Hi, I've got a new one for you. A rental firm places handling gear in workshops for a few months at a time, and wants a pillar-mounted rope lift assist with a folding arm. One person steers the load by hand and the machine lifts it. Their units get knocked, leaned on and re-sited, so setting up and swapping worn parts must be easy. We'd build 200 a year.

It has to lift 100 kg, tool included, anywhere out to 4 m, from the floor to 1.6 m, at 0.5 m/s or better, one full lift a minute. It should also work as close in as 1.2 m from the pillar and swing through at least 300 degrees. I don't want the hook to sag more than 25 mm under full load at full reach. A hanging load mustn't wander off: no more than 5 N sideways at the hook from the machine itself. People will shove the hook against the end stops, so allow for 300 N. If the power fails the load stays up, and one failed contact must not defeat the stop button.

It stands on a concrete floor within a 500 mm square, on the M12 heavy-duty anchors their fitters carry, and must work 0.6 m from a wall and under 3.8 m of headroom. Supply is 230 V single phase, 10 A. It's indoors and dry, 5 to 40 °C. Keep the whole thing under 250 kg so a small forklift can move it. We have the usual machine builder's shop: machining, sheet metal, welding and painting, with outside suppliers for plastics, castings, forgings, extrusions, gears, springs, printing and electronics.

## Design

**What the load does to a 4 m arm**

100 kg is 981 N. At 4 m it tilts the shoulder with 3.9 kNm; the jib's own weight adds an estimated 1.1 kNm, so I size for 5 kNm. At the elbow the payload gives 2.0 kNm. A 300 N push on the hook gives 1200 Nm at the shoulder stop and 600 Nm at the elbow stop.

**Decisions**

1. **Two equal links of 2000 mm, folding 150° each way.** Folded, the hook comes in to 2 × 2000 × sin 15° = 1035 mm. Only lifting is powered; the operator pushes the links round.

2. **Hoist behind the shoulder, not at the nose.** A hoist of about 28 kg at the nose would add 1.1 kNm to the shoulder and have to be pushed around with the load. With the drum 322 mm behind the shoulder it balances a little of the jib instead.

3. **Lattice pillar.** Four 48.3 × 3.2 tubes on a 200 mm square have I = 4 × 453 × 100² = 18 × 10⁶ mm⁴. A 219 × 5 tube is about as stiff but weighs 79 kg, against 53 kg for legs and bracing rod. At 5 kNm across the diagonal a leg sees 5 × 10⁶ / 283 / 453 = 39 MPa. Each face has one 12 mm rod bent to a zigzag.

4. **Levelling at the pillar's head.** A jib that leans 1° pushes a full load sideways with 17 N. The 25 mm shoulder flange therefore stands on four nuts on M20 studs, and the fitter levels it there.

5. **Shoulder: a hollow spindle in two 32018 taper rollers, 141 mm between middles.** At the upper bearing the spindle is 90 mm outside and 63 mm inside: 5 × 10⁶ / 54,400 = 92 MPa in S355. The mains lead passes up the bore, so the swing must stay under one turn. A post under the link meets polyurethane pads on a fixed tooth and leaves 336°. A 300 N push puts 1200 / 0.11 = 11 kN on the post.

6. **Welded box links.** The inner link is 140 × 210 mm in 3 mm S355, as two folded channels. The outer is 60 mm wide and 137 mm deep in 2.5 mm sheet, and its underside rises to leave 85 mm at the nose, which leaves more height for the handle. The elbow is a 40 mm 42CrMo4 pin with two 32008 taper rollers. A sliding sleeve takes up the play between the lugs, and a shim sets the preload.

7. **The rope must not turn the elbow.** One pulley centred on the pin would carry the rope 46 mm to one side: 981 × 0.046 = 45 Nm, or 23 N at the hook. I use two pulleys in a holder that rocks about one of two bushes as the arm folds. The rope then leaves within 5 mm of the elbow's axis: 4.9 Nm, or 2.5 N at the hook. No elbow brake is fitted.

8. **Hoist drive.** The drum's pitch diameter is 110 mm, so the load needs 54 Nm. A 1.1 kW motor at 2800 rpm through a 25:1 worm gives 0.65 m/s and 70 Nm. From rest I reckon on 46% efficiency: 54 / (25 × 0.46) = 4.7 Nm, or 4.8 Nm with the handle's weight, against the motor's 6.4 Nm peak. An in-line gearbox would make the hoist about 365 mm wide; the worm lets the motor stand upright. A spring-applied 4 Nm brake on the worm shaft faces 54 / 25 = 2.2 Nm, with no credit for gear friction.

9. **Rope kept in its groove.** An acetal nut follows the drum's groove, guided by three pins, and lands on rubber buffers 75 mm of rope beyond each end of the 2700 mm stroke.

10. **A handle that follows the hand.** The grip floats 2 mm each way on ball bushes while the load passes through a tube inside it. The tube's thread relief is 10.2 mm outside and 7 mm inside: 981 / 43 = 23 MPa. Two Hall sensors must agree and a hand sensor must see the hand before the hoist moves. The handle turns endlessly on a thrust bearing with a slip ring.

**Making 200 a year**

- Links, lugs, collars and plates: laser-cut, folded where needed and welded. The elbow's lug holes and bearing seats and the upper shoulder seat are bored after welding.
- Shafts, hubs, drum and motor flange: turned. The worm is hardened, with ground seats. Gear case: milled from plate. The worm shaft's two bearing seats are bored in one clamping, and so are the drum shaft's seat and the bore that centres the cover with its other bearing.
- One acetal sheave serves both return positions and the nose: 600 a year, turned.
- Motor housing: extruded for its fins, then bored.
- Electronics housing: sand-cast A356. Its floor takes heat from the power module and braking resistor.
- Drum guard and fan cowl: moulded. Their side slots open to the rim with 3° faces and the cowl's screw holes are drilled afterwards, so plain two-part moulds will do. At this volume these tools are the choice I would question first.
- Handle shells, fairlead and cable disc: printed in nylon powder.
- Bought: bearings, seals, worm wheel, motor parts, brake, encoder, load cell, hook, buttons, isolator and power supply.

**Getting cables past the joints**

- Mains: isolator at 1.29 m, up through the spindle, out to a plug on the hoist.
- Harness: inside both links, crossing the elbow in a loop 300 mm deep. Hatches give access at its ends.
- Handle: a spiral cable round the rope, with 24 V and CAN.

**Assembly and service**

1. Weld, paint and anchor the pillar; fit studs and adjusters.
2. Weld, bore and paint the links.
3. Fit the shoulder to the spindle and preload it with the nut.
4. Slide the outer link between the lugs; fit sleeve, pin, shim and cap, then the elbow stop, the pulley holder and its pulleys.
5. Bolt on the finished hoist with four M8 screws; it comes off the same way once rope and leads are off.
6. Lift the jib onto the studs and level it.
7. Reeve the rope, hang the handle, teach the travel limits, test brake, stop button and slack-rope stop.

**Check against the brief**

- 100 kg at 4 m: pillar, spindle and hoist drive hold a steady load by calculation. At a lift a minute, the welds of pillar and spindle also need a fatigue sum before release. The elbow and the return pulleys' M8 screws, which see 2 × 981 × sin 75° = 1.9 kN at full fold, are to be tested by a proof load.
- Floor to 1.6 m: met, hook to 1.85 m.
- 0.5 m/s: met, 0.65 m/s. One lift a minute: heating to be tested.
- 1.2 m close in: met, 1.04 m. 300° swing: met, 336° in the open; with a wall 0.6 m behind the pillar, the elbow meets it and leaves about 210°. No 2 m link can pass there, so I ask the buyer whether 210° is enough beside a wall.
- Sag of 25 mm: **missed**, estimated at 33 mm. The legs alone give 12 mm. I kept the pillar slim and light, and that must change: to leave the legs 25 − (33 − 12) = 4 mm, their I has to treble to 54 × 10⁶ mm⁴, by wider spacing and heavier tube. The motor swings only 30 mm clear of the shoulder flange, so the flange has to go lower, beneath the motor's path, to let the legs stand 270 mm apart. It then reaches 109 mm from housing to stud instead of 59 mm, and at 25 mm thick would tilt about (109 / 59)³ × (200 / 270)² = 3.5 times as much, which the 4 mm doesn't allow for. To stay as stiff as now it needs ribs or 38 mm of thickness, and the sag has to be worked out again with it, and with the stretch of the rope.
- 5 N sideways: **missed** as drawn, at 5.5 N or more. The rope gives 2.5 N, but under full load the pillar leans by 12 / 4000, which can add 3 N. The stiffer pillar cuts this to 981 × 4 / 4000 = 1 N, or 3.5 N with the rope's share. That leaves 1.5 N for the lean of the shoulder and the inner link, for the jib's own weight and for the levelling, where an error of 0.1° already takes 1.7 N. How finely the fitter must level, and the rest of this sum, has to be worked out before release and then tested. Joint friction has to hold the rest.
- 300 N at the stops: the shoulder's post and tooth hold by calculation, at 130 to 140 MPa; its pads, pressed with 11,000 / 25² = 18 MPa, are to be tested. At the elbow, 7 kN lands on 2.5 mm sheet; to be tested.
- Power failure: met by calculation, 4 Nm of brake against 2.2 Nm. There is only one brake.
- Stop button: two contacts, each with its own relay; either one sets the brake and cuts the motor's drive. Fault test to follow.
- 500 mm square: met, 421 mm as drawn and 491 mm with the legs 270 mm apart. M12 anchors: they fit, but one may be pulled with 5 × 10⁶ / 438 = 11 kN, to be tested in the floor. Wall at 0.6 m: the hoist clears it, swinging at 0.45 m, but the elbow and the outer link can strike it. A stop that ends the shoulder's swing short of the wall isn't in the model yet, and even with it the operator has to keep the outer link clear. Headroom: met, 3.44 m.
- 230 V, 10 A: a full lift may draw 9.5 A. Little margin; to be tested.
- Indoors, 5 to 40 °C: warm running to be tested.
- 250 kg: met as drawn, on an estimate of 185 to 210 kg, which leaves 40 kg for the stiffer pillar. Its legs go from 42 kg to 42 × 3 × (200 / 270)² = 69 kg and a 38 mm flange from 9 to 25 kg. That is 43 kg more before the ties grow, so at the upper estimate 250 kg would be missed. A lighter, ribbed flange or weight saved in the links has to be worked out together with the sag.
- Easy set-up and repair: to be tested with the fitters.
- 200 a year: processes suit it, apart from the doubt about the moulds; not costed.
- Left out: separate limit and slack-rope switches. The taught limits rely on the encoder, with the buffers behind them. Against slack rope, the controller stops lowering when the load cell loses half of any load above 5 kg, or one caught on a bench could slip off and drop. A fresh push down on the grip then pays out 50 mm more at a crawl, for unhooking. Once the hook is 100 mm above the height at which the load was lost, or at its upper limit if that comes first, the controller takes what hangs there as the new load, so an empty hook goes down freely. The load cell also feels the hand's push down on the grip, which can hide the loss of a load lighter than the push, or stop an empty hook when the push eases. How much rope runs out before the stop, whether 50 mm is enough to unhook, and how hard a push upsets the stop, are to be tested.

The model below still has the slim pillar. That holds up release, and so does the buyer's answer about the wall.

design.py (build123d, millimetres) builds the pieces and their assembly, and ends with product, the parts list, where each made piece names the folder of its shop programs. Its other words: bodies: what moves as one, the first standing still; joins: how the copies of a body hold; joints: a tree, each at 0 in the pose drawn; holds_by: the pair that keeps a setting, or hand, or load; stops: copies that meet at the end of a range; couples: gears, screws, belts and cables; springs: their two ends; cables: drawn only; order: each copy with the way it comes from, and how far; show: about six seconds of the product at work; stands: false if it is held, hung or bolted down; mounted: what a wall, door or bench holds; carries: the load of its use; yearly: how many are made in a year; spec: the ratings, loads, sizes and flows of such a product; drives: what moves each axis; tools: tool points with their payload. Part 1 of 6:

FILE: design.py
"""Column-mounted servo rope lift assist: 100 kg, 4 m folding jib, 3 m lattice pillar."""
import math

from build123d import *


# ---- Fits
PRESS = 0.02  # interference of a pressed seat, on the diameter
SLIP = 0.03  # play of a pilot or a sliding seat, on the diameter
CLEAR = {3: 3.4, 4: 4.5, 5: 5.5, 6: 6.6, 8: 9, 10: 11, 20: 22}  # ISO 273 clearance holes
COUNTERBORE = {4: 8, 5: 10, 6: 11}
TAP_DEPTH = {3: 8, 4: 14, 5: 13, 6: 18, 8: 19, 10: 26}  # blind tapped holes, to the end of the full diameter
DRAFT = 1  # degrees, on the moulded covers
SHUT_OFF = 3  # degrees, at the edges of their slots, where the mould's halves shut on each other
EDGE_BREAK = 0.4  # on cut edges that a hand meets, before the coat
LEAD_IN = 0.8  # chamfer at the mouth of a milled seat
GLAND_THREAD, GLAND_PITCH = 16, 1.5  # M16 x 1.5 glands and panel sockets

# ---- Taper roller bearings 32018 and 32008: bore, outside, width in all, width of the cup, corner radius
SHOULDER_BEARING, ELBOW_BEARING, RACEWAY_ANGLE = (90, 140, 32, 24, 2), (40, 68, 19, 14.5, 1), 15
SHOULDER_BEARING_BORE, SHOULDER_BEARING_OD, SHOULDER_BEARING_T = SHOULDER_BEARING[:3]
ELBOW_BEARING_BORE, ELBOW_BEARING_OD, ELBOW_BEARING_T = ELBOW_BEARING[:3]

# ---- Swivel's thrust bearing 51102
THRUST_BALL_BEARING_BORE = 15  # bore of the shaft washer
THRUST_BALL_BEARING_OD = 28  # outside diameter of the housing washer
THRUST_BALL_BEARING_H = 9  # height
THRUST_BALL_BEARING_HB = 16  # bore of the housing washer, clear of the shaft
THRUST_BALL_BEARING_R = 0.3  # smallest corner radius of the washers
THRUST_BALL_BEARING_BALL = 4.762  # ball diameter
THRUST_BALL_BEARING_N = 12  # balls

# ---- Power supply 24 V 65 W, 3 x 2 inches
POWER_SUPPLY_OPEN_L = 76.2  # board length
POWER_SUPPLY_OPEN_W = 50.8  # board width
POWER_SUPPLY_OPEN_H = 25  # height above the board's underside
POWER_SUPPLY_OPEN_PX = 69.9  # between screw holes along the board
POWER_SUPPLY_OPEN_PY = 44.5  # between screw holes across
POWER_SUPPLY_OPEN_HOLE = 3.2  # screw hole

# ---- Stop button
EMERGENCY_STOP_D = 16  # threaded body in the hole
EMERGENCY_STOP_COLLAR = 20  # collar diameter
EMERGENCY_STOP_COLLAR_H = 5  # collar height
EMERGENCY_STOP_HEAD = 30  # mushroom head diameter
EMERGENCY_STOP_HEAD_H = 14  # head height
EMERGENCY_STOP_RISE = 27  # head's top above the panel, without a key
EMERGENCY_STOP_TRAVEL = 4  # travel to the latch
EMERGENCY_STOP_KEY_D = 0  # lock barrel in the head, 0 for twist release
EMERGENCY_STOP_PANEL = 2  # panel thickness that it is drawn for
EMERGENCY_STOP_MAX_PANEL = 3.5  # thickest panel
EMERGENCY_STOP_NUT = 20  # fixing ring diameter
EMERGENCY_STOP_NUT_H = 4  # fixing ring height
EMERGENCY_STOP_DEEP = 28  # depth behind the panel's front, without solder tabs
EMERGENCY_STOP_BLOCK_W = 8.8  # width of one contact block
EMERGENCY_STOP_BLOCK_L = 17.8  # length of the contact blocks
EMERGENCY_STOP_BLOCKS = 2  # contact blocks side by side
EMERGENCY_STOP_SCREW = 0  # head of a terminal screw, turned from behind (0: solder tabs)
EMERGENCY_STOP_TERM_W = 2.8  # solder tab's width (0: screw terminals)
EMERGENCY_STOP_TERM_T = 0.5  # solder tab's thickness
EMERGENCY_STOP_TERM_L = 6  # solder tab's length

# ---- Lit push button
PANEL_PUSH_BUTTON_BARREL = 16  # barrel thread, major diameter
PANEL_PUSH_BUTTON_HEAD = 18  # head diameter
PANEL_PUSH_BUTTON_HEAD_H = 2  # head height
PANEL_PUSH_BUTTON_BUTTON = 12  # button diameter
PANEL_PUSH_BUTTON_RAISE = 0.3  # how far the button stands above the head
PANEL_PUSH_BUTTON_TRAVEL = 2.5  # button travel
PANEL_PUSH_BUTTON_THREAD_L = 15  # threaded length behind the panel's front
PANEL_PUSH_BUTTON_DEPTH = 26  # depth behind the panel's front, without the tabs
PANEL_PUSH_BUTTON_TABS = [[-4.0, 0], [0, 0], [4.0, 0], [0, -4.0], [0, 4.0]]  # tabs' places, x and y
PANEL_PUSH_BUTTON_TAB_L = 7  # tab length
PANEL_PUSH_BUTTON_NUT = 18  # nut across flats
PANEL_PUSH_BUTTON_PANEL = 2  # panel thickness for which the nut is drawn
PANEL_PUSH_BUTTON_RING = [14.4]  # diameter of the light ring, on lit sizes

# ---- Bore circlip DIN 472 35 x 1.5
INTERNAL_CIRCLIP_T = 1.5  # ring thickness
INTERNAL_CIRCLIP_LUG = 5.4  # height of the lugs, across the ring
INTERNAL_CIRCLIP_B = 3.4  # ring's width opposite the gap
INTERNAL_CIRCLIP_HOLE = 2.5  # plier holes
INTERNAL_CIRCLIP_GROOVE = 37  # groove diameter
INTERNAL_CIRCLIP_GAP = 6.8  # gap between the lugs, fitted

# ---- Cable clip under the nose
P_CLIP_NYLON_D = 5  # diameter of the cable or bundle that it holds
P_CLIP_NYLON_W = 10  # width of the band
P_CLIP_NYLON_T = 1.2  # thickness of the band
P_CLIP_NYLON_BEND = 1  # inner radius of the upper leg's bend
P_CLIP_NYLON_HOLE = 4.4  # screw hole
P_CLIP_NYLON_HX = 10.5  # from the cable's axis to the screw
P_CLIP_NYLON_END = 15.5  # from the cable's axis to the legs' end

# ---- Small standard parts
WAVE_WASHER = (29, 34.6, 0.4, 1.7)  # for a 6202: bore, outside, sheet, working height; it is 3.8 high when free
SPRING_PIN_D, SPRING_PIN_WALL = 3, 0.6  # ISO 8752
CLEVIS_PIN_LENGTH, CLEVIS_PIN_HEAD, CLEVIS_PIN_HOLE, CLEVIS_PIN_END = 35, (18, 4), 3.2, 4.5  # ISO 2341 B
SPLIT_PIN_D, SPLIT_PIN_LEGS, SPLIT_PIN_EYE, SPLIT_PIN_OPEN = 2.8, (23.2, 20), (5.6, 6.4), 60  # ISO 1234 3.2 x 20
WASHER_M10, PENNY_WASHER_M4 = (10.5, 20, 2), (4.3, 16, 1)

# ---- Axes and pose
PILLAR_HEIGHT = 3000
LINK_LENGTH = 2000  # shoulder to elbow, and elbow to rope
LINK_LEVEL = 3130  # underside of the inner link above the floor: zero height for the whole jib
SHOULDER_ANGLE, ELBOW_ANGLE, HANDLE_ANGLE = 102, -124, 40
SHOULDER_BLIND = 12  # the stop bars this angle on each side of the wall behind the pillar
ELBOW_FOLD = 150  # each way
HANDLE_LEVEL = 1651  # middle of the handle's head
STROKE, STROKE_ABOVE = 2700, 500
ROPE_D, ROPE_GROOVE_R = 5, 2.7
PAYLOAD_KG = 100

# ---- Pillar
LEG_PITCH, LEG_D, LEG_WALL = 200, 48.3, 3.2
FOOT_THICK, FOOT_WIDTH, FOOT_HEEL, FOOT_TOE = 15, 72, 35, 125
ANCHOR_SQUARE, ANCHOR_HOLE = 310, 19  # M12 heavy anchors
ANCHOR_OUT = (ANCHOR_SQUARE - LEG_PITCH) / math.sqrt(2)
GUSSET_THICK, GUSSET_HEIGHT, GUSSET_LENGTH, GUSSET_NIB = 6, 185, 115, 14
PLUG_CAP, PLUG_SPIGOT = 10, 40
PLUG_ROOT, PLUG_BEVEL = (43, 2.5), 45  # diameter and height of the land that keeps the weld's root open, and the bevel above it
LEG_LENGTH = PILLAR_HEIGHT - FOOT_THICK - PLUG_CAP
BRACE_D, BRACE_R, BRACE_PITCH, BRACE_RUNS, BRACE_END, BRACE_START = 12, 24, 545, 10, 25, 212
BRACE_SWING = LEG_PITCH - LEG_D - BRACE_D
BRACE_SPAN = math.hypot(BRACE_SWING - 2 * BRACE_R, BRACE_PITCH / 2)  # between the centres of two bends
BRACE_LEAN = math.degrees(math.atan2(BRACE_SWING - 2 * BRACE_R, BRACE_PITCH / 2) + math.asin(2 * BRACE_R / BRACE_SPAN))
BRACE_STRAIGHT = math.sqrt(BRACE_SPAN**2 - (2 * BRACE_R) ** 2)
TIE_THICK, TIE_HEIGHT, TIE_OFFSET, TIE_NOTCH = 4, 205, 9, (16, 40)
TIE_WIDTH = LEG_PITCH - 2 * math.sqrt((LEG_D / 2) ** 2 - TIE_OFFSET**2)
SWITCH_PLATE, SWITCH_PLATE_LEVEL = (LEG_PITCH, 385, 4), 1392
SIGN, SIGN_AT = (140, 205, 1), (5, 84)
PILLAR_EARTH_AT, EARTH_HOLE = (-24, -102), 8  # behind the switch plate
ISOLATOR, ISOLATOR_AT, ISOLATOR_SCREW_PITCH, ISOLATOR_GLAND_PITCH, ISOLATOR_BACK = (68, 124, 55), (26, -102), 100, 32, 4

# ---- Shoulder
STUD_D, STUD_LENGTH, STUD_TOP = 20, 130, 85
ADJUSTER_FLATS, ADJUSTER_HEIGHT = 30, 35
FLANGE_SIZE, FLANGE_THICK, FLANGE_CORNER = 256, 25, 28
FLANGE_TOP = PILLAR_HEIGHT + ADJUSTER_HEIGHT + FLANGE_THICK
SHOULDER_SEAL = (105, SHOULDER_BEARING_OD, 12)
HOUSING_D, HOUSING_SPIGOT_D, HOUSING_BORE, HOUSING_SEAT_D = 164, 156, 130, SHOULDER_BEARING_OD - 3 * PRESS
HOUSING_TOP, HOUSING_BOTTOM = 56, -157  # from the top of the flange
HOUSING_PILOT = (149, 22)  # diameter and length of the step below the lower bearing, by which the housing is held for boring
HOUSING_SEATS = (1, -108)  # shoulders of the upper and the lower bearing
RING_D, RING_THICK, RING_TOOTH_R, RING_TOOTH_WIDTH = 190, 25, 123, 16
COLLAR_D, COLLAR_THICK, COLLAR_TAIL, COLLAR_TAIL_R = 120, 8, 112, 16
POST_TAIL, POST_TAIL_R = 104, 30  # the lower collar's tail, with room for the stop post's weld
BUMPER_LENGTH, BUMPER_THICK = 25, 5
STOP_POST_REACH, STOP_POST_HEIGHT = (RING_D / 2 + 2, RING_TOOTH_R), 40  # from the shoulder's axis, and from the link's underside
SPINDLE_BORE, SPINDLE_TAIL_D, SPINDLE_PITCH, SPINDLE_TOP, SPINDLE_FILLET = 63, 84, 2, 224, SHOULDER_BEARING[4]
SPINDLE_D, SPINDLE_TAPER = (SHOULDER_BEARING_BORE, 80), (10, 200)  # in the lower and the upper collar, and the levels between which it tapers
SPINDLE_SHOULDER = FLANGE_TOP + HOUSING_SEATS[0] + SHOULDER_BEARING_T - LINK_LEVEL
SPINDLE_NUT_AT = FLANGE_TOP + HOUSING_SEATS[1] - SHOULDER_BEARING_T - LINK_LEVEL
SPINDLE_NUT_HEIGHT, SPINDLE_NUT_THREAD, SPINDLE_NUT_LOCK = 30, 18, 25
SPINDLE_END = SPINDLE_NUT_AT - SPINDLE_NUT_HEIGHT - 2
SPINDLE_RELIEF, SPINDLE_HOLES = (SHOULDER_BEARING_BORE - 3, 5), [d + 1 for d in SPINDLE_D]  # diameter and width of the thread relief; holes in the link
SPINDLE_SEAT_D, SPINDLE_SEAT, SPINDLE_WAIST_D, SPINDLE_RAMP = SHOULDER_BEARING_BORE - SLIP, SHOULDER_BEARING_T + 2, SHOULDER_BEARING_BORE - 1, 5
SPINDLE_PORT_AT, SPINDLE_PORT_SEAT = 85, 43.25  # the mains lead leaves the bore here
LEAD_PORT_D, LEAD_BUSH_D, LEAD_BUSH_LENGTH, LEAD_BUSH_BORE = 12, 15, 22, 8.5  # rubber bushes in spindle and electronics housing

# ---- Inner link
INNER_WIDTH, INNER_DEPTH, INNER_SHEET, INNER_BEND_R = 140, 210, 3, 6
INNER_REAR, INNER_FRONT = -228, 1677  # ends of the folded halves
NOTCH_X, NOTCH_Z, NOTCH_R = -135, 115, 8
WALL_THICK, WALL_EAR_TOP, WALL_EAR_EDGE = 10, 272, 2
HOIST_BOLTS = [(y, z) for y in (16, 58) for z in (226, 258)]
WALL_SPARE_HOLE, LID_SPARE_HOLES = (-24, 140), [(107, -35), (107, -19)]  # tapped M5 for optional fittings, and shut by screws
BULKHEAD_X, BULKHEAD_THICK = -126, 4
HARNESS_PORT, MAINS_PORT = (-32, 80), (-32, 42)  # y and z of the two cables in the rear hatch
HATCH_THICK, HATCH_MARGIN, HATCH_SCREW_OUT, WINDOW_R = 4, (13, 12), (7, 5), 12  # how far a hatch and its screws lie outside its hand hole
REAR_WINDOW, REAR_WINDOW_AT, END_WINDOW, END_WINDOW_AT = (92, 76), 60, (64, 60), 55
DIAPHRAGM_X, DIAPHRAGM_THICK, DIAPHRAGM_HOLE, DIAPHRAGM_HOLE_AT = 1480, 4, 70, 60
RIB_X, RIB_THICK, RIB_SCREWS, RIB_WINDOW = 60, 10, (55, 188), (112, 100)
END_THICK, END_PORT = 8, (-20, 45)
FAIRLEAD_X, FAIRLEAD_Y, FAIRLEAD_HEIGHT, FAIRLEAD_THICK, FAIRLEAD_FOOT = 122, (-70, 10), 68, 12, 8
FAIRLEAD_PEG_D, FAIRLEAD_PEG_AT = 8, 20  # behind its screw

# ---- Elbow
LUG_THICK, LUG_ROOT, LUG_SHOULDER, LUG_R = 12, 370, 245, 50  # lengths back from the pin
LUG_TAIL, LUG_TAIL_WIDTH = 170, 70  # behind the root, a tapered tail hands the load on to the box
LUG_SLOT, LUG_SLOT_AT = (80, 22), 262
ELBOW_SEAL = (50, ELBOW_BEARING_OD, 8)
HUB_D, HUB_BORE, HUB_GAP, HUB_SEAT = 80, 60, 20, 29
HUB_LENGTH = INNER_DEPTH - 2 * HUB_GAP
SPACER_D, SPACER_HEIGHT = 62, HUB_GAP + HUB_SEAT - ELBOW_BEARING_T
PIN_SHIM, PIN_SCREW_PITCH = (25, 35, 1), 16  # DIN 988
PIN_HEAD_D, PIN_HEAD_HEIGHT, PIN_HEAD_SEAT = 50, 4, 4.5  # sunk in the upper lug
PIN_LENGTH, PIN_TAPER = INNER_DEPTH + 2 * LUG_THICK - PIN_HEAD_SEAT, (1.5, 6)  # the taper finds the loose rings
SLEEVE_END = -LUG_THICK - PIN_SHIM[2]
PIN_CAP_D, PIN_CAP_THICK = 56, 5
ELBOW_BUMPER_AT, ELBOW_POST_D, POST_SHIM = 96, 26, (8.4, 24, 1)
POST_LENGTH, ELBOW_BUMPER_BORE = INNER_DEPTH - POST_SHIM[2], 25  # the buffer tube is stretched over the post
SHEAVE_D, SHEAVE_PITCH_D, SHEAVE_WIDTH, SHEAVE_BEARING = 100, 92, 16, (15, 35, 11, 21.4)  # 6202: bore, outside, width, inner ring
SHEAVE_BOSS_D, SHEAVE_BOSS_TOP, SHEAVE_GROOVE = 48, 9.3, INTERNAL_CIRCLIP_T + 0.1  # round the circlip
BUSH_D, BUSH_FLANGE, BUSH_SPIGOT, BUSH_BORE = 20, 4.5, 5, 8.2
SHEAVE_GAP = 2 * BUSH_FLANGE + SHEAVE_BEARING[2]
RETURN_PITCH = 102  # a pulley on each side of the pin, so that the elbow folds both ways
HOLDER_WIDTH, HOLDER_THICK, HOLDER_TOP_THICK, HOLDER_WEB = 84, 8, 2, 4.5
ROCKER_AHEAD, ROCKER_PITCH, RETURN_AHEAD = 12, 66, 10  # the holder's two pivots stand so far ahead of the elbow's axis and so far apart, and its pulleys so far ahead of them
HOLDER_SWING, HOLDER_ANGLE, HOLDER_RIM = 85, -68, 18
ROCKER_BUSH_D, ROCKER_BUSH_HEAD, ROCKER_BUSH_SEAT, ROCKER_PLAY = 14, (20, 3), 4, 0.2
LINER_THICK, LINER_REAR = 1.5, 84
LUG_TOP = INNER_DEPTH + LUG_THICK
RETURN_LEVEL = HOLDER_THICK + SHEAVE_GAP / 2  # above the holder's underside

# ---- Outer link
OUTER_WIDTH, OUTER_SHEET, OUTER_BEND_R = 60, 2.5, 5
OUTER_TOP, OUTER_BOTTOM, NECK_BOTTOM = 165, 28, 80
BELLY_X, NECK_X, OUTER_FRONT = 1480, 1790, 1885
OUTER_INSIDE = OUTER_WIDTH - 2 * OUTER_SHEET
OUTER_REAR = math.sqrt(HUB_D**2 - OUTER_INSIDE**2) / 2  # where a side meets the hub
OUTER_BEND_REAR = math.sqrt((HUB_D / 2) ** 2 - (OUTER_INSIDE / 2 - OUTER_BEND_R) ** 2)
ELBOW_BUMPER_D = 2 * ELBOW_BUMPER_AT * math.sin(math.radians(180 - ELBOW_FOLD)) - OUTER_WIDTH
STRIP_THICK, STRIP_BEND_R, TAB_X, TAB_BOTTOM, TAB_WIDTH, TAB_TAPER_X = 4, 8, 2030, 48, 40, 1990
LOOP_X, SOCKET_X, CLIP_X = 345, 1838, 1930
LINK_HATCH, LINK_WINDOW, LINK_SCREW_PITCH = (84, 46), (54, 30), 72
LINK_HATCHES = [(LOOP_X, OUTER_BOTTOM), (SOCKET_X, NECK_BOTTOM)]
NOSE_PLATE_THICK, CHEEK_THICK, CHEEK_TOP, CHEEK_REAR, CHEEK_FRONT = 5, 4, (215, 203), 1872, 2020
CHEEK_WINDOW = (29, 22, -15, 180)  # middle radius, width, first angle, sweep
CHEEK_PLAY = 0.5  # lets the wheel with its bushes in between the welded and coated cheeks; the axle's nut takes it up
CHEEK_GAP = SHEAVE_GAP + CHEEK_PLAY
NOSE_WHEEL_AT = (LINK_LENGTH - SHEAVE_PITCH_D / 2, 152)
GUIDE_D, GUIDE_HEIGHT, GUIDE_BORE, GUIDE_HOLE, GUIDE_SCREW_PITCH, GUIDE_SEAT = 36, 22, 8, 12, 22, 6
GUIDE_FLAT, GUIDE_CLAMP_AT = 14, -9  # the side with the spiral cable's clamp, and the level of its screw
GUIDE_GROOVE_DEPTH, GUIDE_GROOVE_SLOPE, GUIDE_GROOVE_ASIDE = 4.4, 30, 6.5  # the cable's groove, which passes so far below the screw

# ---- Worm gear: x and y in the plane of the wheel, z along the drum shaft from the drum's side of the case
DRUM_AXIS = (-322, 5, 220)  # on the inner link
CASE_R, CASE_FRONT, CASE_STEP, CASE_REAR_BOTTOM, CASE_BOTTOM, CASE_WIDTH, CASE_EDGE = 80, 84, -22, -91, -106, 70, 2
CASE_CORNERS = (4, 12, 4, 3, 14, 60)  # radii round the outline, from the lower rear corner
MODULE, WHEEL_TEETH, HELIX_ANGLE, PRESSURE_ANGLE, BACKLASH = 3, 25, 7, 20, 0.15
CENTRE_DISTANCE, WORM_PLANE = 50, -37
WORM_LEAD = math.pi * MODULE / math.cos(math.radians(HELIX_ANGLE))
WHEEL_PITCH_D = WHEEL_TEETH * WORM_LEAD / math.pi
WORM_PITCH_D = 2 * CENTRE_DISTANCE - WHEEL_PITCH_D
WORM_D, WORM_ROOT_D = WORM_PITCH_D + 2 * MODULE, WORM_PITCH_D - 2.5 * MODULE
WORM_ROOT_WIDTH = WORM_LEAD / 2 + BACKLASH - 2.5 * MODULE * math.tan(math.radians(PRESSURE_ANGLE))
WHEEL_D, WHEEL_WIDTH, WHEEL_HUB_D, WHEEL_HUB = 84.6, 20, 40, 2
BEARING_6205, BEARING_6204, BEARING_6202, BEARING_6804 = (25, 52, 15, 33.6), (20, 47, 14, 28.6), SHEAVE_BEARING, (20, 32, 7, 23.8)
DRUM_SEAL, WORM_SEAL, SEALING_CAP = (25, 40, 7), (19, 35, 7), (37, 7)
NEAR_BEARING_AT, FAR_BEARING_AT, SHIM = -25, -65, (20, 28, 2)  # lower faces along the drum shaft
CAVITY_D = 88
COVER_D, COVER_THICK, COVER_SPIGOT, COVER_BOSS_D, COVER_SCREW_CIRCLE = 114, 6, 15, 58, 102
COVER_GROOVE, FLANGE_GROOVE = (5, 4, CAVITY_D - 4.8), (4, 2.8, BEARING_6204[1] - 3.2)  # for O-rings 82 x 3 and 43 x 2: start, width, floor
FILLER_Y, FILLER_POCKET, FILLER_THREAD = -6, (58, 36, 8), 12
DRAIN_AT = (CENTRE_DISTANCE, -72)  # just above the worm's lower bearing
DRUM_SEAT_D, DRUM_KEY, WHEEL_KEY, BRAKE_KEY, ROTOR_KEY = 20, (6, 32, 6, 3.5), (8, 20, 7, 4), (5, 16, 5, 3), (5, 40, 5, 3)  # DIN 6885: width, length, height, depth in the shaft
DRUM_KEY_AT = 28

# ---- Drum
DRUM_PITCH_D, DRUM_D, DRUM_LEAD, DRUM_AT, DRUM_LENGTH = 110, 109, 6, 2, 80
DRUM_RECESS_D, DRUM_FLOOR, DRUM_WASHER_D, DRUM_WASHER_THICK = 90, 71.5, 30, 5
DRUM_NOTCH, NOTCH_FLOOR = (-5, 34), DRUM_FLOOR + 4  # the rope's way from the groove to its clamp, which leaves the crest below it whole
CLAMP_AT, CLAMP_SCREW_PITCH, CLAMP_SQUEEZE = 29, 16, 0.7
ROPE_EXIT, ROPE_ANCHOR_ANGLE, ROPE_TURNS = 27, 350, 8  # where the rope leaves the top of the drum; its end lies so many turns further out
NUT_D, NUT_RIB_BORE, NUT_RIB_ROOT, NUT_BORE, NUT_WIDTH, NUT_THREADED, NUT_GROOVE, NUT_AT = 141, 106.6, 110, 116, 19, 11, 2.8, ROPE_EXIT - 14.5
NUT_WINDOW, NUT_LEAD_IN, NUT_STEP = 9, 2, (115, 2.5)  # the step clears the buffers on the gear case
GUIDE_PIN_D, GUIDE_PIN_CIRCLE, GUIDE_PIN_ANGLES, GUIDE_PIN_SEAT, GUIDE_PIN_LENGTH = 10, 132, (110, 230, 350), 18, 76
END_RING_D, END_RING_BORE, END_RING_THICK = 142, 117, 6
BUFFER_THICK, BUFFER_SWEEP = 5, 28  # the guide nut meets them 75 mm of rope beyond each end of the stroke
GUARD_D, GUARD_WALL, GUARD_HEIGHT, GUARD_HOLE, GUARD_CORNER, GUARD_SLOT = 152, 3, 88, 46, (62, 58, 9), (NUT_WINDOW + 1, 72)
GUARD_SCREW_CIRCLE, GUARD_SCREW_ANGLES, GUARD_BOSS_D = 130, (30, 150, 270), 9
GUARD_WEBS = (2, 7, 7)  # the webs tie the guard's bosses to its wall
ROPE_PER_DEGREE = math.pi * DRUM_PITCH_D / 360

# ---- Motor: z up along the worm from the underside of the gear case
WORM_MIDDLE, WORM_LENGTH, WORM_NECK_D, WORM_RUN_OUT, WORM_BODY_D = -CASE_BOTTOM, 44, 16.5, 18, 26
TOP_BEARING_AT, LOW_BEARING_AT = 136, 12
CIRCLIP, ROTOR_CIRCLIP, BRAKE_CIRCLIP = (19, 28, 1.2), (16.2, 25, 1), (13.4, 22, 1)  # DIN 471 20, 17 and 14: groove, outside, thickness
SEAL_TRACK_AT, LOW_SEAT_AT, SHAFT_LEAD_IN = -33, 7, 15  # where the cones up to the seals' track and to the locating bearing's seat begin, and their angle
MOTOR_D, MOTOR_FLANGE_THICK, MOTOR_SPIGOT, FLANGE_SCREW_SQUARE, FLANGE_SEAT, TIE_CIRCLE = 146, 14, 3, 48, 7, 133
WEEP_ROOM, WEEP_ROOM_D, WEEP_HOLE, WEEP_AT = (-8, 1), 30, 6, -4  # between the worm's two seals
FLOATING_SEAT_D = BEARING_6202[1] + PRESS / 2  # H7: the outer rings at both ends of the worm shaft slide
STATOR_D, STATOR_BORE, STACK_TOP, STACK_LENGTH, WINDING, ROTOR_BORE = 120, 75, -36, 65, 15, 17
ROTOR_KEY_AT = STACK_TOP - STACK_LENGTH / 2
MOTOR_LENGTH, MOTOR_WALL, FIN_THICK, FIN_PITCH, PAD_OUT, PAD_WIDTH = 109, 4.5, 2.5, 15, 76, 48
PAD_SCREWS = [(side * y, z) for y, z in ((16, -28), (8, -112)) for side in (-1, 1)]
LEAD_PORT_AT, STATOR_SCREW_AT = -27, -68
STATOR_SEAT_D, STATOR_STOP_D = STATOR_D - 4 * PRESS, STATOR_D - 4  # the pack is shrunk in against a shoulder
FLANGE_SPIGOT_D, SHIELD_SPIGOT_D = STATOR_STOP_D - SLIP, STATOR_SEAT_D - SLIP
SHIELD_TOP, SHIELD_THICK, SHIELD_D, SHIELD_EAR, SHIELD_EARS_D, SHIELD_BORE = -MOTOR_FLANGE_THICK - MOTOR_LENGTH, 12, STATOR_D + 2 * MOTOR_WALL, 16, MOTOR_D - 0.6, 26
TAIL_BEARING_AT = SHIELD_TOP + MOTOR_SPIGOT - BEARING_6202[2]
BRAKE_D, BRAKE_LENGTH, BRAKE_CIRCLE, BRAKE_BORE, BRAKE_AT = 87, 36.3, 72, 14, SHIELD_TOP - SHIELD_THICK
BRAKE_HUB = 18
BRAKE_KEY_AT = BRAKE_AT - BRAKE_HUB / 2
ENCODER_PLATE_THICK, ENCODER_D, ENCODER_HEIGHT, ENCODER_SCREW_PITCH, TAIL_D = 3, 36, 10, 46, 12
ENCODER_AT = BRAKE_AT - BRAKE_LENGTH - ENCODER_PLATE_THICK
ENCODER_COLLAR_D, ENCODER_COLLAR = 20, 4.5
ENCODER_LOCK_AT = ENCODER_HEIGHT + 0.2 + ENCODER_COLLAR / 2
FAN_D, FAN_AT, FAN_HEIGHT, FAN_BLADES = 104, ENCODER_AT - ENCODER_HEIGHT - ENCODER_COLLAR - 0.5, 12, 8
COWL_WALL, COWL_LENGTH, COWL_EDGE, COWL_SLOTS, SIGNAL_PORT_AT = 2.5, 84, 20, 14, -176
COWL_LEAD_SLOT = (LEAD_PORT_D + 1, SHIELD_TOP - SIGNAL_PORT_AT + LEAD_BUSH_D / 2)  # width at its closed end, and length

# ---- Electronics housing: x up, y across the link, z rearward from the face that lies on the motor
BOX_LEVEL, BOX_HEIGHT, BOX_WIDTH, BOX_DEPTH, BOX_CORNER = 5, 246, 148, 94, 12
BOX_WALL, BOX_FLOOR, BOX_DRAFT, BOX_BOSS_D, BOX_STOCK, LID_THICK = 4.5, 6, 1, 13, 2, 4
EARTH_AT, LOCK_WASHER, WASHER_M4, LUG_SHEET, LUG_REACH = (-22, -50), (4.3, 8, 0.5), (4.3, 9, 0.8), 0.8, 15  # earth screw with its ring lug
LID_SCREWS = [(x, y) for x in (-114, 0, 114) for y in (-65.5, 65.5)]
MOTOR_Y, MOTOR_LEVEL = DRUM_AXIS[1] - WORM_PLANE, DRUM_AXIS[2] + CASE_BOTTOM
BOX_CABLE_PORTS = [(91, -51), (45, -51)]  # harness and mains
MAINS_PLUG_AT, MAINS_PLUG_LENGTH = 36, 64  # the angled plug's barrel stands so far off the housing, and hangs down
BOARD_CORNER, BOARD_THICK = 3, 1.6
MOTOR_BOARD, MOTOR_BOARD_AT, MOTOR_HOLE_PITCH, MOTOR_HOLE = (130, 96), (11, 8), (118, 84), 4.3
LOGIC_BOARD, LOGIC_BOARD_AT, LOGIC_HOLE_PITCH, LOGIC_HOLE = (112, 56), (-84, 0), (104, 48), 3.2  # brake and control board, lying across above the supply
STANDOFFS = (8, 40, 28)  # under the motor, the brake and the control board
BOARD_LEVELS = [BOX_FLOOR + STANDOFFS[0], BOX_FLOOR + STANDOFFS[1], BOX_FLOOR + STANDOFFS[1] + BOARD_THICK + STANDOFFS[2]]
POWER_MODULE, POWER_MODULE_AT, MODULE_SCREW_PITCH, MODULE_ROWS, MODULE_ACCESS = (44.4, 22, 5.4), (27, 24), 39, 25.2, 7  # SDIP-25L, under the motor board
MODULE_LEADS, MODULE_LEAD_HOLE = (-20.6, -15.9, -11.2, -6.5, 0, 6.5, 11.2, 15.9, 20.6), 1.5  # its row of power leads
FUSE_AT, FUSE_HOLE = (50, -29.5), 2.7  # the mains fuse's holder on the motor board, and its fixing hole
SUPPLY_AT, SUPPLY_HOLE_PITCH, SUPPLY_STANDOFF = (-84, -5), (POWER_SUPPLY_OPEN_PY, POWER_SUPPLY_OPEN_PX), 8
RESISTOR, RESISTOR_AT, RESISTOR_BASE, RESISTOR_SCREW_PITCH, RESISTOR_TERMINALS = (25, 38, 12), (99, -14), 2, 30, 12.6  # SOT-227
THERMOSTAT, THERMOSTAT_AT, THERMOSTAT_FLANGE, THERMOSTAT_SCREW_PITCH, THERMOSTAT_TABS = (16, 12), (97, 17), 0.8, 24, 11  # beside the resistor
MOTOR_PLUGS = {"mains": (40, -41), "motor": (27, -1), "resistor": (59, -4), "supply": (-38, -41), "control": (-59, 13), "protector": (1, 39.3)}  # on each board
BRAKE_PLUGS = {"supply": (49, 2), "brake": (34, -21), "harness": (-34, -22), "link": (-12, -22)}
CONTROL_PLUGS = {"encoder": (38, -22), "drive": (16, -22), "link": (-12, -22)}

# ---- Handle: z up from the middle of the head, the buttons toward -y
HEAD_WIDTH, HEAD_HEIGHT, HEAD_BULGE, HEAD_CORNER = 120, 124, 4, 20
FRAME_THICK, FRAME_WINDOW, FRAME_WINDOW_AT, FRAME_WINDOW_R = 26, (106, 96), -2, 24
SHELL_DEPTH, SHELL_WALL, SHELL_EDGE, SHELL_SCREW_PITCH, SHELL_SEAT = 25, 2.5, 12, (86, 100), 8
BUTTON_LEVEL, BUTTON_PITCH, PANEL_HOLE = 30, 28, 16.2
IO_BOARD, IO_BOARD_AT, IO_HOLE_PITCH, IO_HOLE, IO_BOARD_BACK, IO_SENSOR_AT = (72, 58), (0, -20), (62, 48), 3.2, 17.6, (0, -25)
HAND_SENSOR_PITCH, HAND_SENSOR_AT, HAND_SENSOR_OFF, HAND_WINDOW = 20, -22, 2, 5  # an infrared lamp and its receiver on the board's back look down on the hand
IO_PLUGS = {"swivel": (0, 24), "stop": (-17, 24), "buttons": (18, 24), "cell": (31, 11), "usb": (-31, 11)}
BUTTON_WAYS = [(2, 5, None, 3, 1), (2, 6, None, 4, 1)]  # the plug's way for each tab of the green and the yellow button: common, make, break, lamp minus, lamp plus
CELL_LENGTH, CELL_TOP, CELL_BAR, CELL_SCREW_PITCH, CELL_SEAT = 56, -16, 14, 44, 6
CELL_FOOT = FRAME_WINDOW_AT - FRAME_WINDOW[1] / 2
LOAD_THREAD, LOAD_PITCH, LOAD_THREAD_LENGTH, LOAD_RELIEF = 12, 1.25, 14, (10.2, 6)
TUBE_D, TUBE_BORE, TUBE_TOP = 16, 7, CELL_TOP - CELL_BAR
LOAD_LOCK, LOAD_LOCK_AT = (4, 5), 4  # a set screw, so far from each shoulder of the load path, bears in the thread's relief at whatever angle the joint comes tight
GRIP_D, GRIP_LENGTH, GRIP_TRAVEL, GRIP_NECK_D, GRIP_BORE, GRIP_WAIST, GRIP_END_D = 29, 120, 2, 20, 16.5, 27, 30
GRIP_BEAD_AT, GRIP_BEADS = 14, ((1.5, 7), (2.3, 12))  # height and length of the upper and the lower bead
BALL_BUSH, NECK_SPIGOT = (TUBE_D + 2 * PRESS, 24, 30), (-6, -0.5)  # KH 1630, and the levels of the neck's spigot in the grip
GRIP_TOP = -HEAD_HEIGHT / 2 - GRIP_TRAVEL
MAGNET_HEIGHT, SPRING_LENGTH, SPRING_FREE, SPRING_WIRE, SPRING_COILS = 4, 13, 17, 1.5, 3
GRIP_NECK = TUBE_TOP - SPRING_LENGTH - MAGNET_HEIGHT - GRIP_TOP
FORK_COLLAR = (26, 2)  # seats the lower spring and stops the grip, inside whose end it lies
GRIP_RECESS = (FORK_COLLAR[0] + 1, FORK_COLLAR[1] + GRIP_TRAVEL)
FORK_TOP = GRIP_TOP - GRIP_LENGTH + FORK_COLLAR[1]
BALL_BUSH_LEVELS = (FORK_TOP + SPRING_LENGTH - GRIP_TOP, NECK_SPIGOT[0] - BALL_BUSH[2])
TUBE_END = FORK_TOP - TUBE_TOP
FORK_D, FORK_LENGTH, FORK_FLATS, FORK_FLATS_LENGTH, FORK_SLOT, FORK_SLOT_DEPTH, FORK_PIN_D, FORK_PIN_AT = 30, 52, 26, 25, 13, 28, 10, 39
FORK_NECK_D, FORK_NECK_END, FORK_END_R, FORK_TAPPED = 20, 21, 8, LOAD_THREAD_LENGTH + 5
FORK_HOLE, HOOK_SWING = FORK_PIN_D + 0.2, 41  # each way, until the hook's eye meets the floor of the slot
SWIVEL_D, SWIVEL_AT, SWIVEL_HEIGHT, SWIVEL_FLOOR, SWIVEL_ROOM_D, SWIVEL_SCREW_CIRCLE = 62, 64, 49, 5, 45, 53.5
STEM_COLLAR, STEM_BORE, STEM_SPANNER = (23, 2), 6, (3, 13, 5)  # holes for a pin spanner: diameter, pitch, depth
STEM_BEARING_AT = SWIVEL_FLOOR + THRUST_BALL_BEARING_H + STEM_COLLAR[1]
SLIP_RING_AT, SLIP_RING_CIRCLE = STEM_BEARING_AT + BEARING_6804[2] + 2, 38.5
EYE_PLATE, EYE_D, EYE_HEIGHT, EYE_FLATS, EYE_SLOT, EYE_SLOT_DEPTH, EYE_PIN_D, EYE_PIN_AT, EYE_SOCKET_AT = 9, 26, 46, 22, 8, 25, 8, 35, 20.5
EYE_LEVEL = SWIVEL_AT + SWIVEL_HEIGHT
FERRULE_D, FERRULE_TOP, DISC_D, DISC_THICK = 11, 54, 46, 6  # the top from the eye's pin
DISC_HUB_D, DISC_DEPTH, DISC_RIB, DISC_SLIT, DISC_SCREW_AT = 18, 13, (22, 11), 1.5, (-11.5, -8)  # the clamp under the disc
COIL_R, COIL_WIRE, COIL_LEAD, COIL_TAIL_AT, COIL_TAIL_BEND = 9, 5, 150, 18, (5, -13, -20)
COIL_TURNS, COIL_STAGES, COIL_CLOSED_PITCH = 108, 4, 5.5  # 600 long when shut, 750 with its tail, which the top of the stroke leaves 830 of room
DISC_LEVEL = EYE_LEVEL + EYE_PIN_AT + FERRULE_TOP
COIL_LENGTH = LINK_LEVEL + NECK_BOTTOM - GUIDE_HEIGHT - HANDLE_LEVEL - DISC_LEVEL - DISC_THICK / 2

# ---- Standard fasteners: head diameter, head height, key
CAP_HEADS = {3: (5.5, 3, 2.5), 4: (7, 4, 3), 5: (8.5, 5, 4), 6: (10, 6, 5), 8: (13, 8, 6)}
BUTTON_HEADS = {3: (5.7, 1.65, 2), 4: (7.6, 2.2, 2.5), 5: (9.5, 2.75, 3), 6: (10.5, 3.3, 4), 8: (14, 4.4, 5)}
SUNK_HEADS = {6: (13.44, 4), 8: (17.92, 5)}  # ISO 10642: head diameter, key
LOCK_NUTS = {3: (5.5, 2.4, 4), 8: (13, 6.8, 9.2)}  # across flats, height of the hexagon, height in all
PX, NX, PY, NY, PZ, NZ = (1, 0, 0), (-1, 0, 0), (0, 1, 0), (0, -1, 0), (0, 0, 1), (0, 0, -1)
UP = (Align.CENTER, Align.CENTER, Align.MIN)
DOWN = (Align.CENTER, Align.CENTER, Align.MAX)


# ======== Sketch helpers
def stepped(outside, inside=None, edge=0.5):
    """Half section of a turned piece, its outer corners chamfered. Each side runs z, diameter, z, diameter, ... z with z rising."""
    def corners(side):
        return [(side[k] / 2, side[k + way]) for k in range(1, len(side), 2) for way in (-1, 1)]

    ring = corners(outside) + corners(inside or [outside[0], 0, outside[-1]])[::-1]
    points = []
    for before, here, after in zip(ring[-1:] + ring[:-1], ring, ring[1:] + ring[:1]):
        come, go = Vector(here) - Vector(before), Vector(after) - Vector(here)
        if here[0] > 0 and come.cross(go).Z > 0 and min(come.length, go.length) >= 2 * edge:
            points += [Vector(here) - come.normalized() * edge, Vector(here) + go.normalized() * edge]
        else:
            points.append(Vector(here))
    return Plane.XZ * Face(Wire.make_polygon(points))


def half_section(*corners):
    """A polygon of radii and heights."""
    return Plane.XZ * Face(Wire.make_polygon(corners))


def band(bore, outside, start, width):
    """Half section of a plain ring or groove."""
    return half_section((bore / 2, start), (outside / 2, start), (outside / 2, start + width), (bore / 2, start + width))


def taper(small, large, start, angle):
    """Half section of what a cone takes off a step that rises at z = start."""
    return half_section((small / 2, start), (large / 2, start), (large / 2, start + (large - small) / 2 / math.tan(math.radians(angle))))


def mouth(diameter):
    """The lead-in of a hole that goes down from z = 0."""
    return Cone(diameter / 2 - LEAD_IN, diameter / 2 + LEAD_IN, 2 * LEAD_IN, align=DOWN, mode=Mode.SUBTRACT)


def rim_slot(width, length):
    """A slot in a moulded wall, open to the rim at y = 0 and so wide at its closed end."""
    mouth_half = width / 2 + length * math.tan(math.radians(SHUT_OFF))
    return Face(Wire.make_polygon([(-mouth_half, 0), (mouth_half, 0), (width / 2, length), (-width / 2, length)]))


def teardrop(radius, tip, tip_radius):
    """A circle about the origin, run out by tangents to a smaller circle about tip."""
    far = Vector(tip).length
    lean = math.acos((radius - tip_radius) / far)
    near_side, far_side = Vector(math.cos(lean), math.sin(lean)) * radius, Vector(far, 0) + Vector(math.cos(lean), math.sin(lean)) * tip_radius
    flip = lambda p: Vector(p.X, -p.Y)
    outline = Wire([Edge.make_line(far_side, near_side), Edge.make_three_point_arc(near_side, (-radius, 0), flip(near_side)),
                    Edge.make_line(flip(near_side), flip(far_side)), Edge.make_three_point_arc(flip(far_side), (far + tip_radius, 0), far_side)])
    return Face(outline).rotate(Axis.Z, math.degrees(math.atan2(tip[1], tip[0])))


def helical_groove(section, radius, lead, start, turns):
    """Turn after turn of a right-hand groove whose section, drawn about z = 0, passes +x at height start."""
    turn = Solid.sweep(section, Wire([Edge.make_helix(lead, lead, radius)]), is_frenet=True)
    return [Pos(0, 0, start + k * lead) * turn for k in range(turns)]


def polar(diameter, angles):
    return [(diameter / 2 * math.cos(math.radians(a)), diameter / 2 * math.sin(math.radians(a))) for a in angles]


def grid(pitch, centre=(0, 0)):
    return [(centre[0] + i * pitch[0] / 2, centre[1] + j * pitch[1] / 2) for i in (-1, 1) for j in (-1, 1)]


DIAGONALS, THIRDS = (45, 135, 225, 315), (90, 210, 330)
ROCKER_SPOTS = [(ROCKER_AHEAD, side * ROCKER_PITCH / 2) for side in (-1, 1)]
GUIDE_PIN_SPOTS, GUARD_SCREW_SPOTS = polar(GUIDE_PIN_CIRCLE, GUIDE_PIN_ANGLES), polar(GUARD_SCREW_CIRCLE, GUARD_SCREW_ANGLES)
CIRCLIP_GROOVES = [(clip[0], face - (clip[2] + 0.1) * below, clip[2] + 0.1) for clip, face, below in (  # on the worm shaft: floor, start, width
    (CIRCLIP, LOW_BEARING_AT, True), (ROTOR_CIRCLIP, STACK_TOP, False), (ROTOR_CIRCLIP, STACK_TOP - STACK_LENGTH, True), (BRAKE_CIRCLIP, BRAKE_AT - BRAKE_HUB, True))]
BOX_PAD_SPOTS = [(MOTOR_LEVEL + z - BOX_LEVEL, MOTOR_Y + y) for y, z in PAD_SCREWS]
BOX_LEAD_PORTS = [(MOTOR_LEVEL + z - BOX_LEVEL, MOTOR_Y) for z in (LEAD_PORT_AT, SIGNAL_PORT_AT)]
RESISTOR_SCREWS = [(RESISTOR_AT[0], RESISTOR_AT[1] + side * RESISTOR_SCREW_PITCH / 2) for side in (-1, 1)]
THERMOSTAT_SCREWS = [(THERMOSTAT_AT[0] + side * THERMOSTAT_SCREW_PITCH / 2, THERMOSTAT_AT[1]) for side in (-1, 1)]
MODULE_SCREWS = [(MOTOR_BOARD_AT[0] + POWER_MODULE_AT[0] + side * MODULE_SCREW_PITCH / 2, MOTOR_BOARD_AT[1] + POWER_MODULE_AT[1]) for side in (-1, 1)]
BOX_M3_SPOTS = [*grid(SUPPLY_HOLE_PITCH, SUPPLY_AT), *grid(LOGIC_HOLE_PITCH[::-1], LOGIC_BOARD_AT), *MODULE_SCREWS, *THERMOSTAT_SCREWS]
BOX_M4_SPOTS = [*grid(MOTOR_HOLE_PITCH, MOTOR_BOARD_AT), EARTH_AT, *RESISTOR_SCREWS]
REAR_HATCH_SCREWS, END_HATCH_SCREWS = (grid([side + 2 * out for side, out in zip(window, HATCH_SCREW_OUT)], (0, level)) for window, level in ((REAR_WINDOW, REAR_WINDOW_AT), (END_WINDOW, END_WINDOW_AT)))
LINK_HATCH_SCREWS = [(x + side * LINK_SCREW_PITCH / 2, z) for x, z in LINK_HATCHES for side in (-1, 1)]


# ======== Pillar
def make_leg():
    with BuildPart() as leg:
        with BuildSketch():
            Circle(LEG_D / 2)
            Circle(LEG_D / 2 - LEG_WALL, mode=Mode.SUBTRACT)
        extrude(amount=LEG_LENGTH)
    return leg.part


def make_leg_plug():
    """Butt-welded to the top of a leg through the whole wall, its spigot backing the root; tapped for the levelling stud."""
    foot, bevel = -PLUG_CAP - PLUG_SPIGOT, PLUG_ROOT[1] - PLUG_CAP
    with BuildPart() as plug:
        revolve(stepped([foot, LEG_D - 2 * LEG_WALL - 0.5, -PLUG_CAP, PLUG_ROOT[0], bevel, LEG_D, 0], [foot, STUD_D, 0]), Axis.Z)
        revolve(taper(PLUG_ROOT[0], LEG_D, bevel, PLUG_BEVEL), Axis.Z, mode=Mode.SUBTRACT)
    return plug.part


def make_brace():
    """One rod zigzags up each face of the pillar and touches a leg at every bend."""
    with BuildPart() as brace:
        with BuildLine() as path:
            run = Line((0, 0), (0, BRACE_END))
            for k in range(BRACE_RUNS + 1):
                bend = JernArc(run @ 1, run % 1, BRACE_R, BRACE_LEAN * (1 if k in (0, BRACE_RUNS) else 2) * (-1) ** k)
                run = Line(bend @ 1, bend @ 1 + (bend % 1) * (BRACE_END if k == BRACE_RUNS else BRACE_STRAIGHT))
        with BuildSketch(Plane.XZ):
            Circle(BRACE_D / 2)
        sweep(path=path.line)
    return brace.part


def make_tie_plate():
    """Ties two legs at the head or the foot; its notches clear the welds at the legs' ends."""
    with BuildPart() as plate:
        with BuildSketch() as outline:
            Rectangle(TIE_WIDTH, TIE_HEIGHT, align=(Align.CENTER, Align.MAX))
            with GridLocations(TIE_WIDTH, 0, 2, 1):
                RectangleRounded(2 * TIE_NOTCH[0], 2 * TIE_NOTCH[1], TIE_THICK, mode=Mode.SUBTRACT)
        extrude(amount=TIE_THICK)
    return plate.part

def make_foot():
    with BuildPart() as foot:
        with BuildSketch():
            with Locations(((FOOT_TOE - FOOT_HEEL) / 2, 0)):
                RectangleRounded(FOOT_TOE + FOOT_HEEL, FOOT_WIDTH, 8)
            with Locations((ANCHOR_OUT, 0)):
                Circle(ANCHOR_HOLE / 2, mode=Mode.SUBTRACT)
        extrude(amount=FOOT_THICK)
    return foot.part


def make_gusset():
    with BuildPart() as gusset:
        with BuildSketch():
            Polygon((0, 0), (GUSSET_LENGTH, 0), (GUSSET_LENGTH, GUSSET_NIB), (GUSSET_NIB, GUSSET_HEIGHT), (0, GUSSET_HEIGHT), align=None)
        extrude(amount=GUSSET_THICK)
    return gusset.part


def make_switch_plate():
    with BuildPart() as plate:
        with BuildSketch():
            RectangleRounded(*SWITCH_PLATE[:2], 6)
            with Locations(ISOLATOR_AT), GridLocations(0, ISOLATOR_SCREW_PITCH, 1, 2):
                Circle(4 / 2, mode=Mode.SUBTRACT)
            with Locations(PILLAR_EARTH_AT):
                Circle(4 / 2, mode=Mode.SUBTRACT)
            with Locations(ISOLATOR_AT):
                Circle(EARTH_HOLE / 2, mode=Mode.SUBTRACT)
        extrude(amount=SWITCH_PLATE[2])
    return plate.part


def make_sign():
    with BuildPart() as sign:
        with BuildSketch():
            RectangleRounded(*SIGN[:2], 2)
        extrude(amount=SIGN[2])
    return sign.part


# ======== Shoulder
def adjuster_section():
    return stepped([0, ADJUSTER_FLATS + 5, ADJUSTER_HEIGHT], [0, STUD_D, ADJUSTER_HEIGHT], 2)


def make_adjuster():
    """Runs on the stud under each corner of the flange, to level the jib."""
    with BuildPart() as adjuster:
        with BuildSketch():
            RegularPolygon(ADJUSTER_FLATS / 2, 6, major_radius=False)
        extrude(amount=ADJUSTER_HEIGHT)
        revolve(adjuster_section(), Axis.Z, mode=Mode.INTERSECT)
    return adjuster.part


def make_shoulder_flange():
    with BuildPart() as flange:
        with BuildSketch():
            RectangleRounded(FLANGE_SIZE, FLANGE_SIZE, FLANGE_CORNER)
            Circle(HOUSING_SPIGOT_D / 2 + 0.3, mode=Mode.SUBTRACT)
            with GridLocations(LEG_PITCH, LEG_PITCH, 2, 2):
                Circle(CLEAR[STUD_D] / 2, mode=Mode.SUBTRACT)
        extrude(amount=FLANGE_THICK)
    return flange.part


def housing_section(upper_seat):
    return stepped([HOUSING_BOTTOM, HOUSING_PILOT[0], HOUSING_BOTTOM + HOUSING_PILOT[1], HOUSING_SPIGOT_D, 0, HOUSING_D, HOUSING_TOP - RING_THICK, HOUSING_SPIGOT_D, HOUSING_TOP],
                   [HOUSING_BOTTOM, HOUSING_SEAT_D, HOUSING_SEATS[1], HOUSING_BORE, HOUSING_SEATS[0], upper_seat, HOUSING_TOP], 1)


def make_shoulder_housing():
    """Hangs through the flange into the pillar's head, with a bearing and a seal in each end."""
    with BuildPart() as housing:
        revolve(housing_section(HOUSING_SEAT_D), Axis.Z)
    return housing.part


def make_stop_ring():
    """Welded on a step of the housing; the pads on its tooth meet the link's stop post and keep the swing under one turn."""
    with BuildPart() as ring:
        with BuildSketch() as outline:
            Circle(RING_D / 2)
            Rectangle(RING_TOOTH_R, RING_TOOTH_WIDTH, align=(Align.MIN, Align.CENTER))
            fillet(outline.vertices().group_by(Axis.X)[-2], 3)
            Circle(HOUSING_SPIGOT_D / 2 + 0.3, mode=Mode.SUBTRACT)
        extrude(amount=RING_THICK)
    return ring.part


def make_shoulder_bumper():
    with BuildPart() as pad:
        Box(BUMPER_LENGTH, BUMPER_THICK, RING_THICK, align=(Align.MAX, Align.CENTER, Align.MAX))
    return pad.part


def spindle_waist():
    """Radii and heights of the relief between the two bearing seats, from below."""
    low, high = SPINDLE_NUT_AT + SPINDLE_SEAT, SPINDLE_SHOULDER - SPINDLE_SEAT
    return [(SPINDLE_SEAT_D / 2, low), (SPINDLE_WAIST_D / 2, low + SPINDLE_RAMP), (SPINDLE_WAIST_D / 2, high - SPINDLE_RAMP), (SPINDLE_SEAT_D / 2, high)]


def make_spindle():
    """Welded through the inner link by its two collars; hollow for the mains lead. Both cones slide on, so that the nut can set them."""
    bore, (thick, thin) = SHOULDER_BEARING_BORE, SPINDLE_D
    with BuildPart() as spindle:
        revolve(stepped([SPINDLE_END, SPINDLE_TAIL_D, SPINDLE_NUT_AT - SPINDLE_NUT_THREAD, bore, SPINDLE_NUT_AT, SPINDLE_SEAT_D, SPINDLE_SHOULDER, SHOULDER_SEAL[0], -COLLAR_THICK, thin, SPINDLE_TOP],
                        [SPINDLE_END, SPINDLE_BORE, SPINDLE_TOP], 1), Axis.Z)
        revolve(half_section((thin / 2, -COLLAR_THICK), (thick / 2, -COLLAR_THICK), (thick / 2, SPINDLE_TAPER[0]), (thin / 2, SPINDLE_TAPER[1])), Axis.Z)
        fillet(spindle.edges().filter_by(GeomType.CIRCLE).sort_by_distance((bore / 2, 0, SPINDLE_SHOULDER))[0], SPINDLE_FILLET)
        revolve(half_section(*spindle_waist()), Axis.Z, mode=Mode.SUBTRACT)
        revolve(band(SPINDLE_RELIEF[0], bore + 1, SPINDLE_NUT_AT - 1, SPINDLE_RELIEF[1]), Axis.Z, mode=Mode.SUBTRACT)
        with Locations(Pos(0, 0, SPINDLE_PORT_AT) * Rot(0, -90, 0)):
            Cylinder(LEAD_PORT_D / 2, thick, align=UP, mode=Mode.SUBTRACT)
    return spindle.part


def make_spindle_nut():
    """Preloads the two bearings and carries the lower seal's lip; a set screw locks it."""
    bore, outside = SHOULDER_BEARING_BORE, SHOULDER_SEAL[0]
    with BuildPart() as nut:
        revolve(stepped([-SPINDLE_NUT_HEIGHT, outside, 0], [-SPINDLE_NUT_HEIGHT, bore + 1, -SPINDLE_NUT_THREAD, bore, 0], 1), Axis.Z)
        with Locations(Pos(outside / 2, 0, -SPINDLE_NUT_LOCK) * Rot(0, 90, 0)):
            Hole(6 / 2, 12)
        with Locations(*[Rot(0, 0, a) * Pos(outside / 2, 0, -SPINDLE_NUT_LOCK) * Rot(0, 90, 0) for a in (90, 270)]):
            Hole(6 / 2, 12)  # for a hook spanner
    return nut.part


def collar_outline(spindle_d, tail, tail_r):
    """A collar spreads the spindle's load into the link's sheet."""
    with BuildSketch() as outline:
        add(teardrop(COLLAR_D / 2, (tail, 0), tail_r))
        Circle(spindle_d / 2 + 0.2, mode=Mode.SUBTRACT)
    return outline.sketch


def stop_post_outline(play=0):
    """A wedge about the shoulder's axis: at either end of the swing one flank lies flat on a pad."""
    blind, pad = math.radians(SHOULDER_BLIND), RING_TOOTH_WIDTH / 2 + BUMPER_THICK
    flank = [(x, x * math.tan(blind) - pad / math.cos(blind)) for x in STOP_POST_REACH]
    with BuildSketch() as outline:
        Polygon(*[(x, -y) for x, y in flank], *flank[::-1], align=None)
        fillet(outline.vertices(), 1.5)
        if play:
            offset(amount=play)
    return outline.sketch
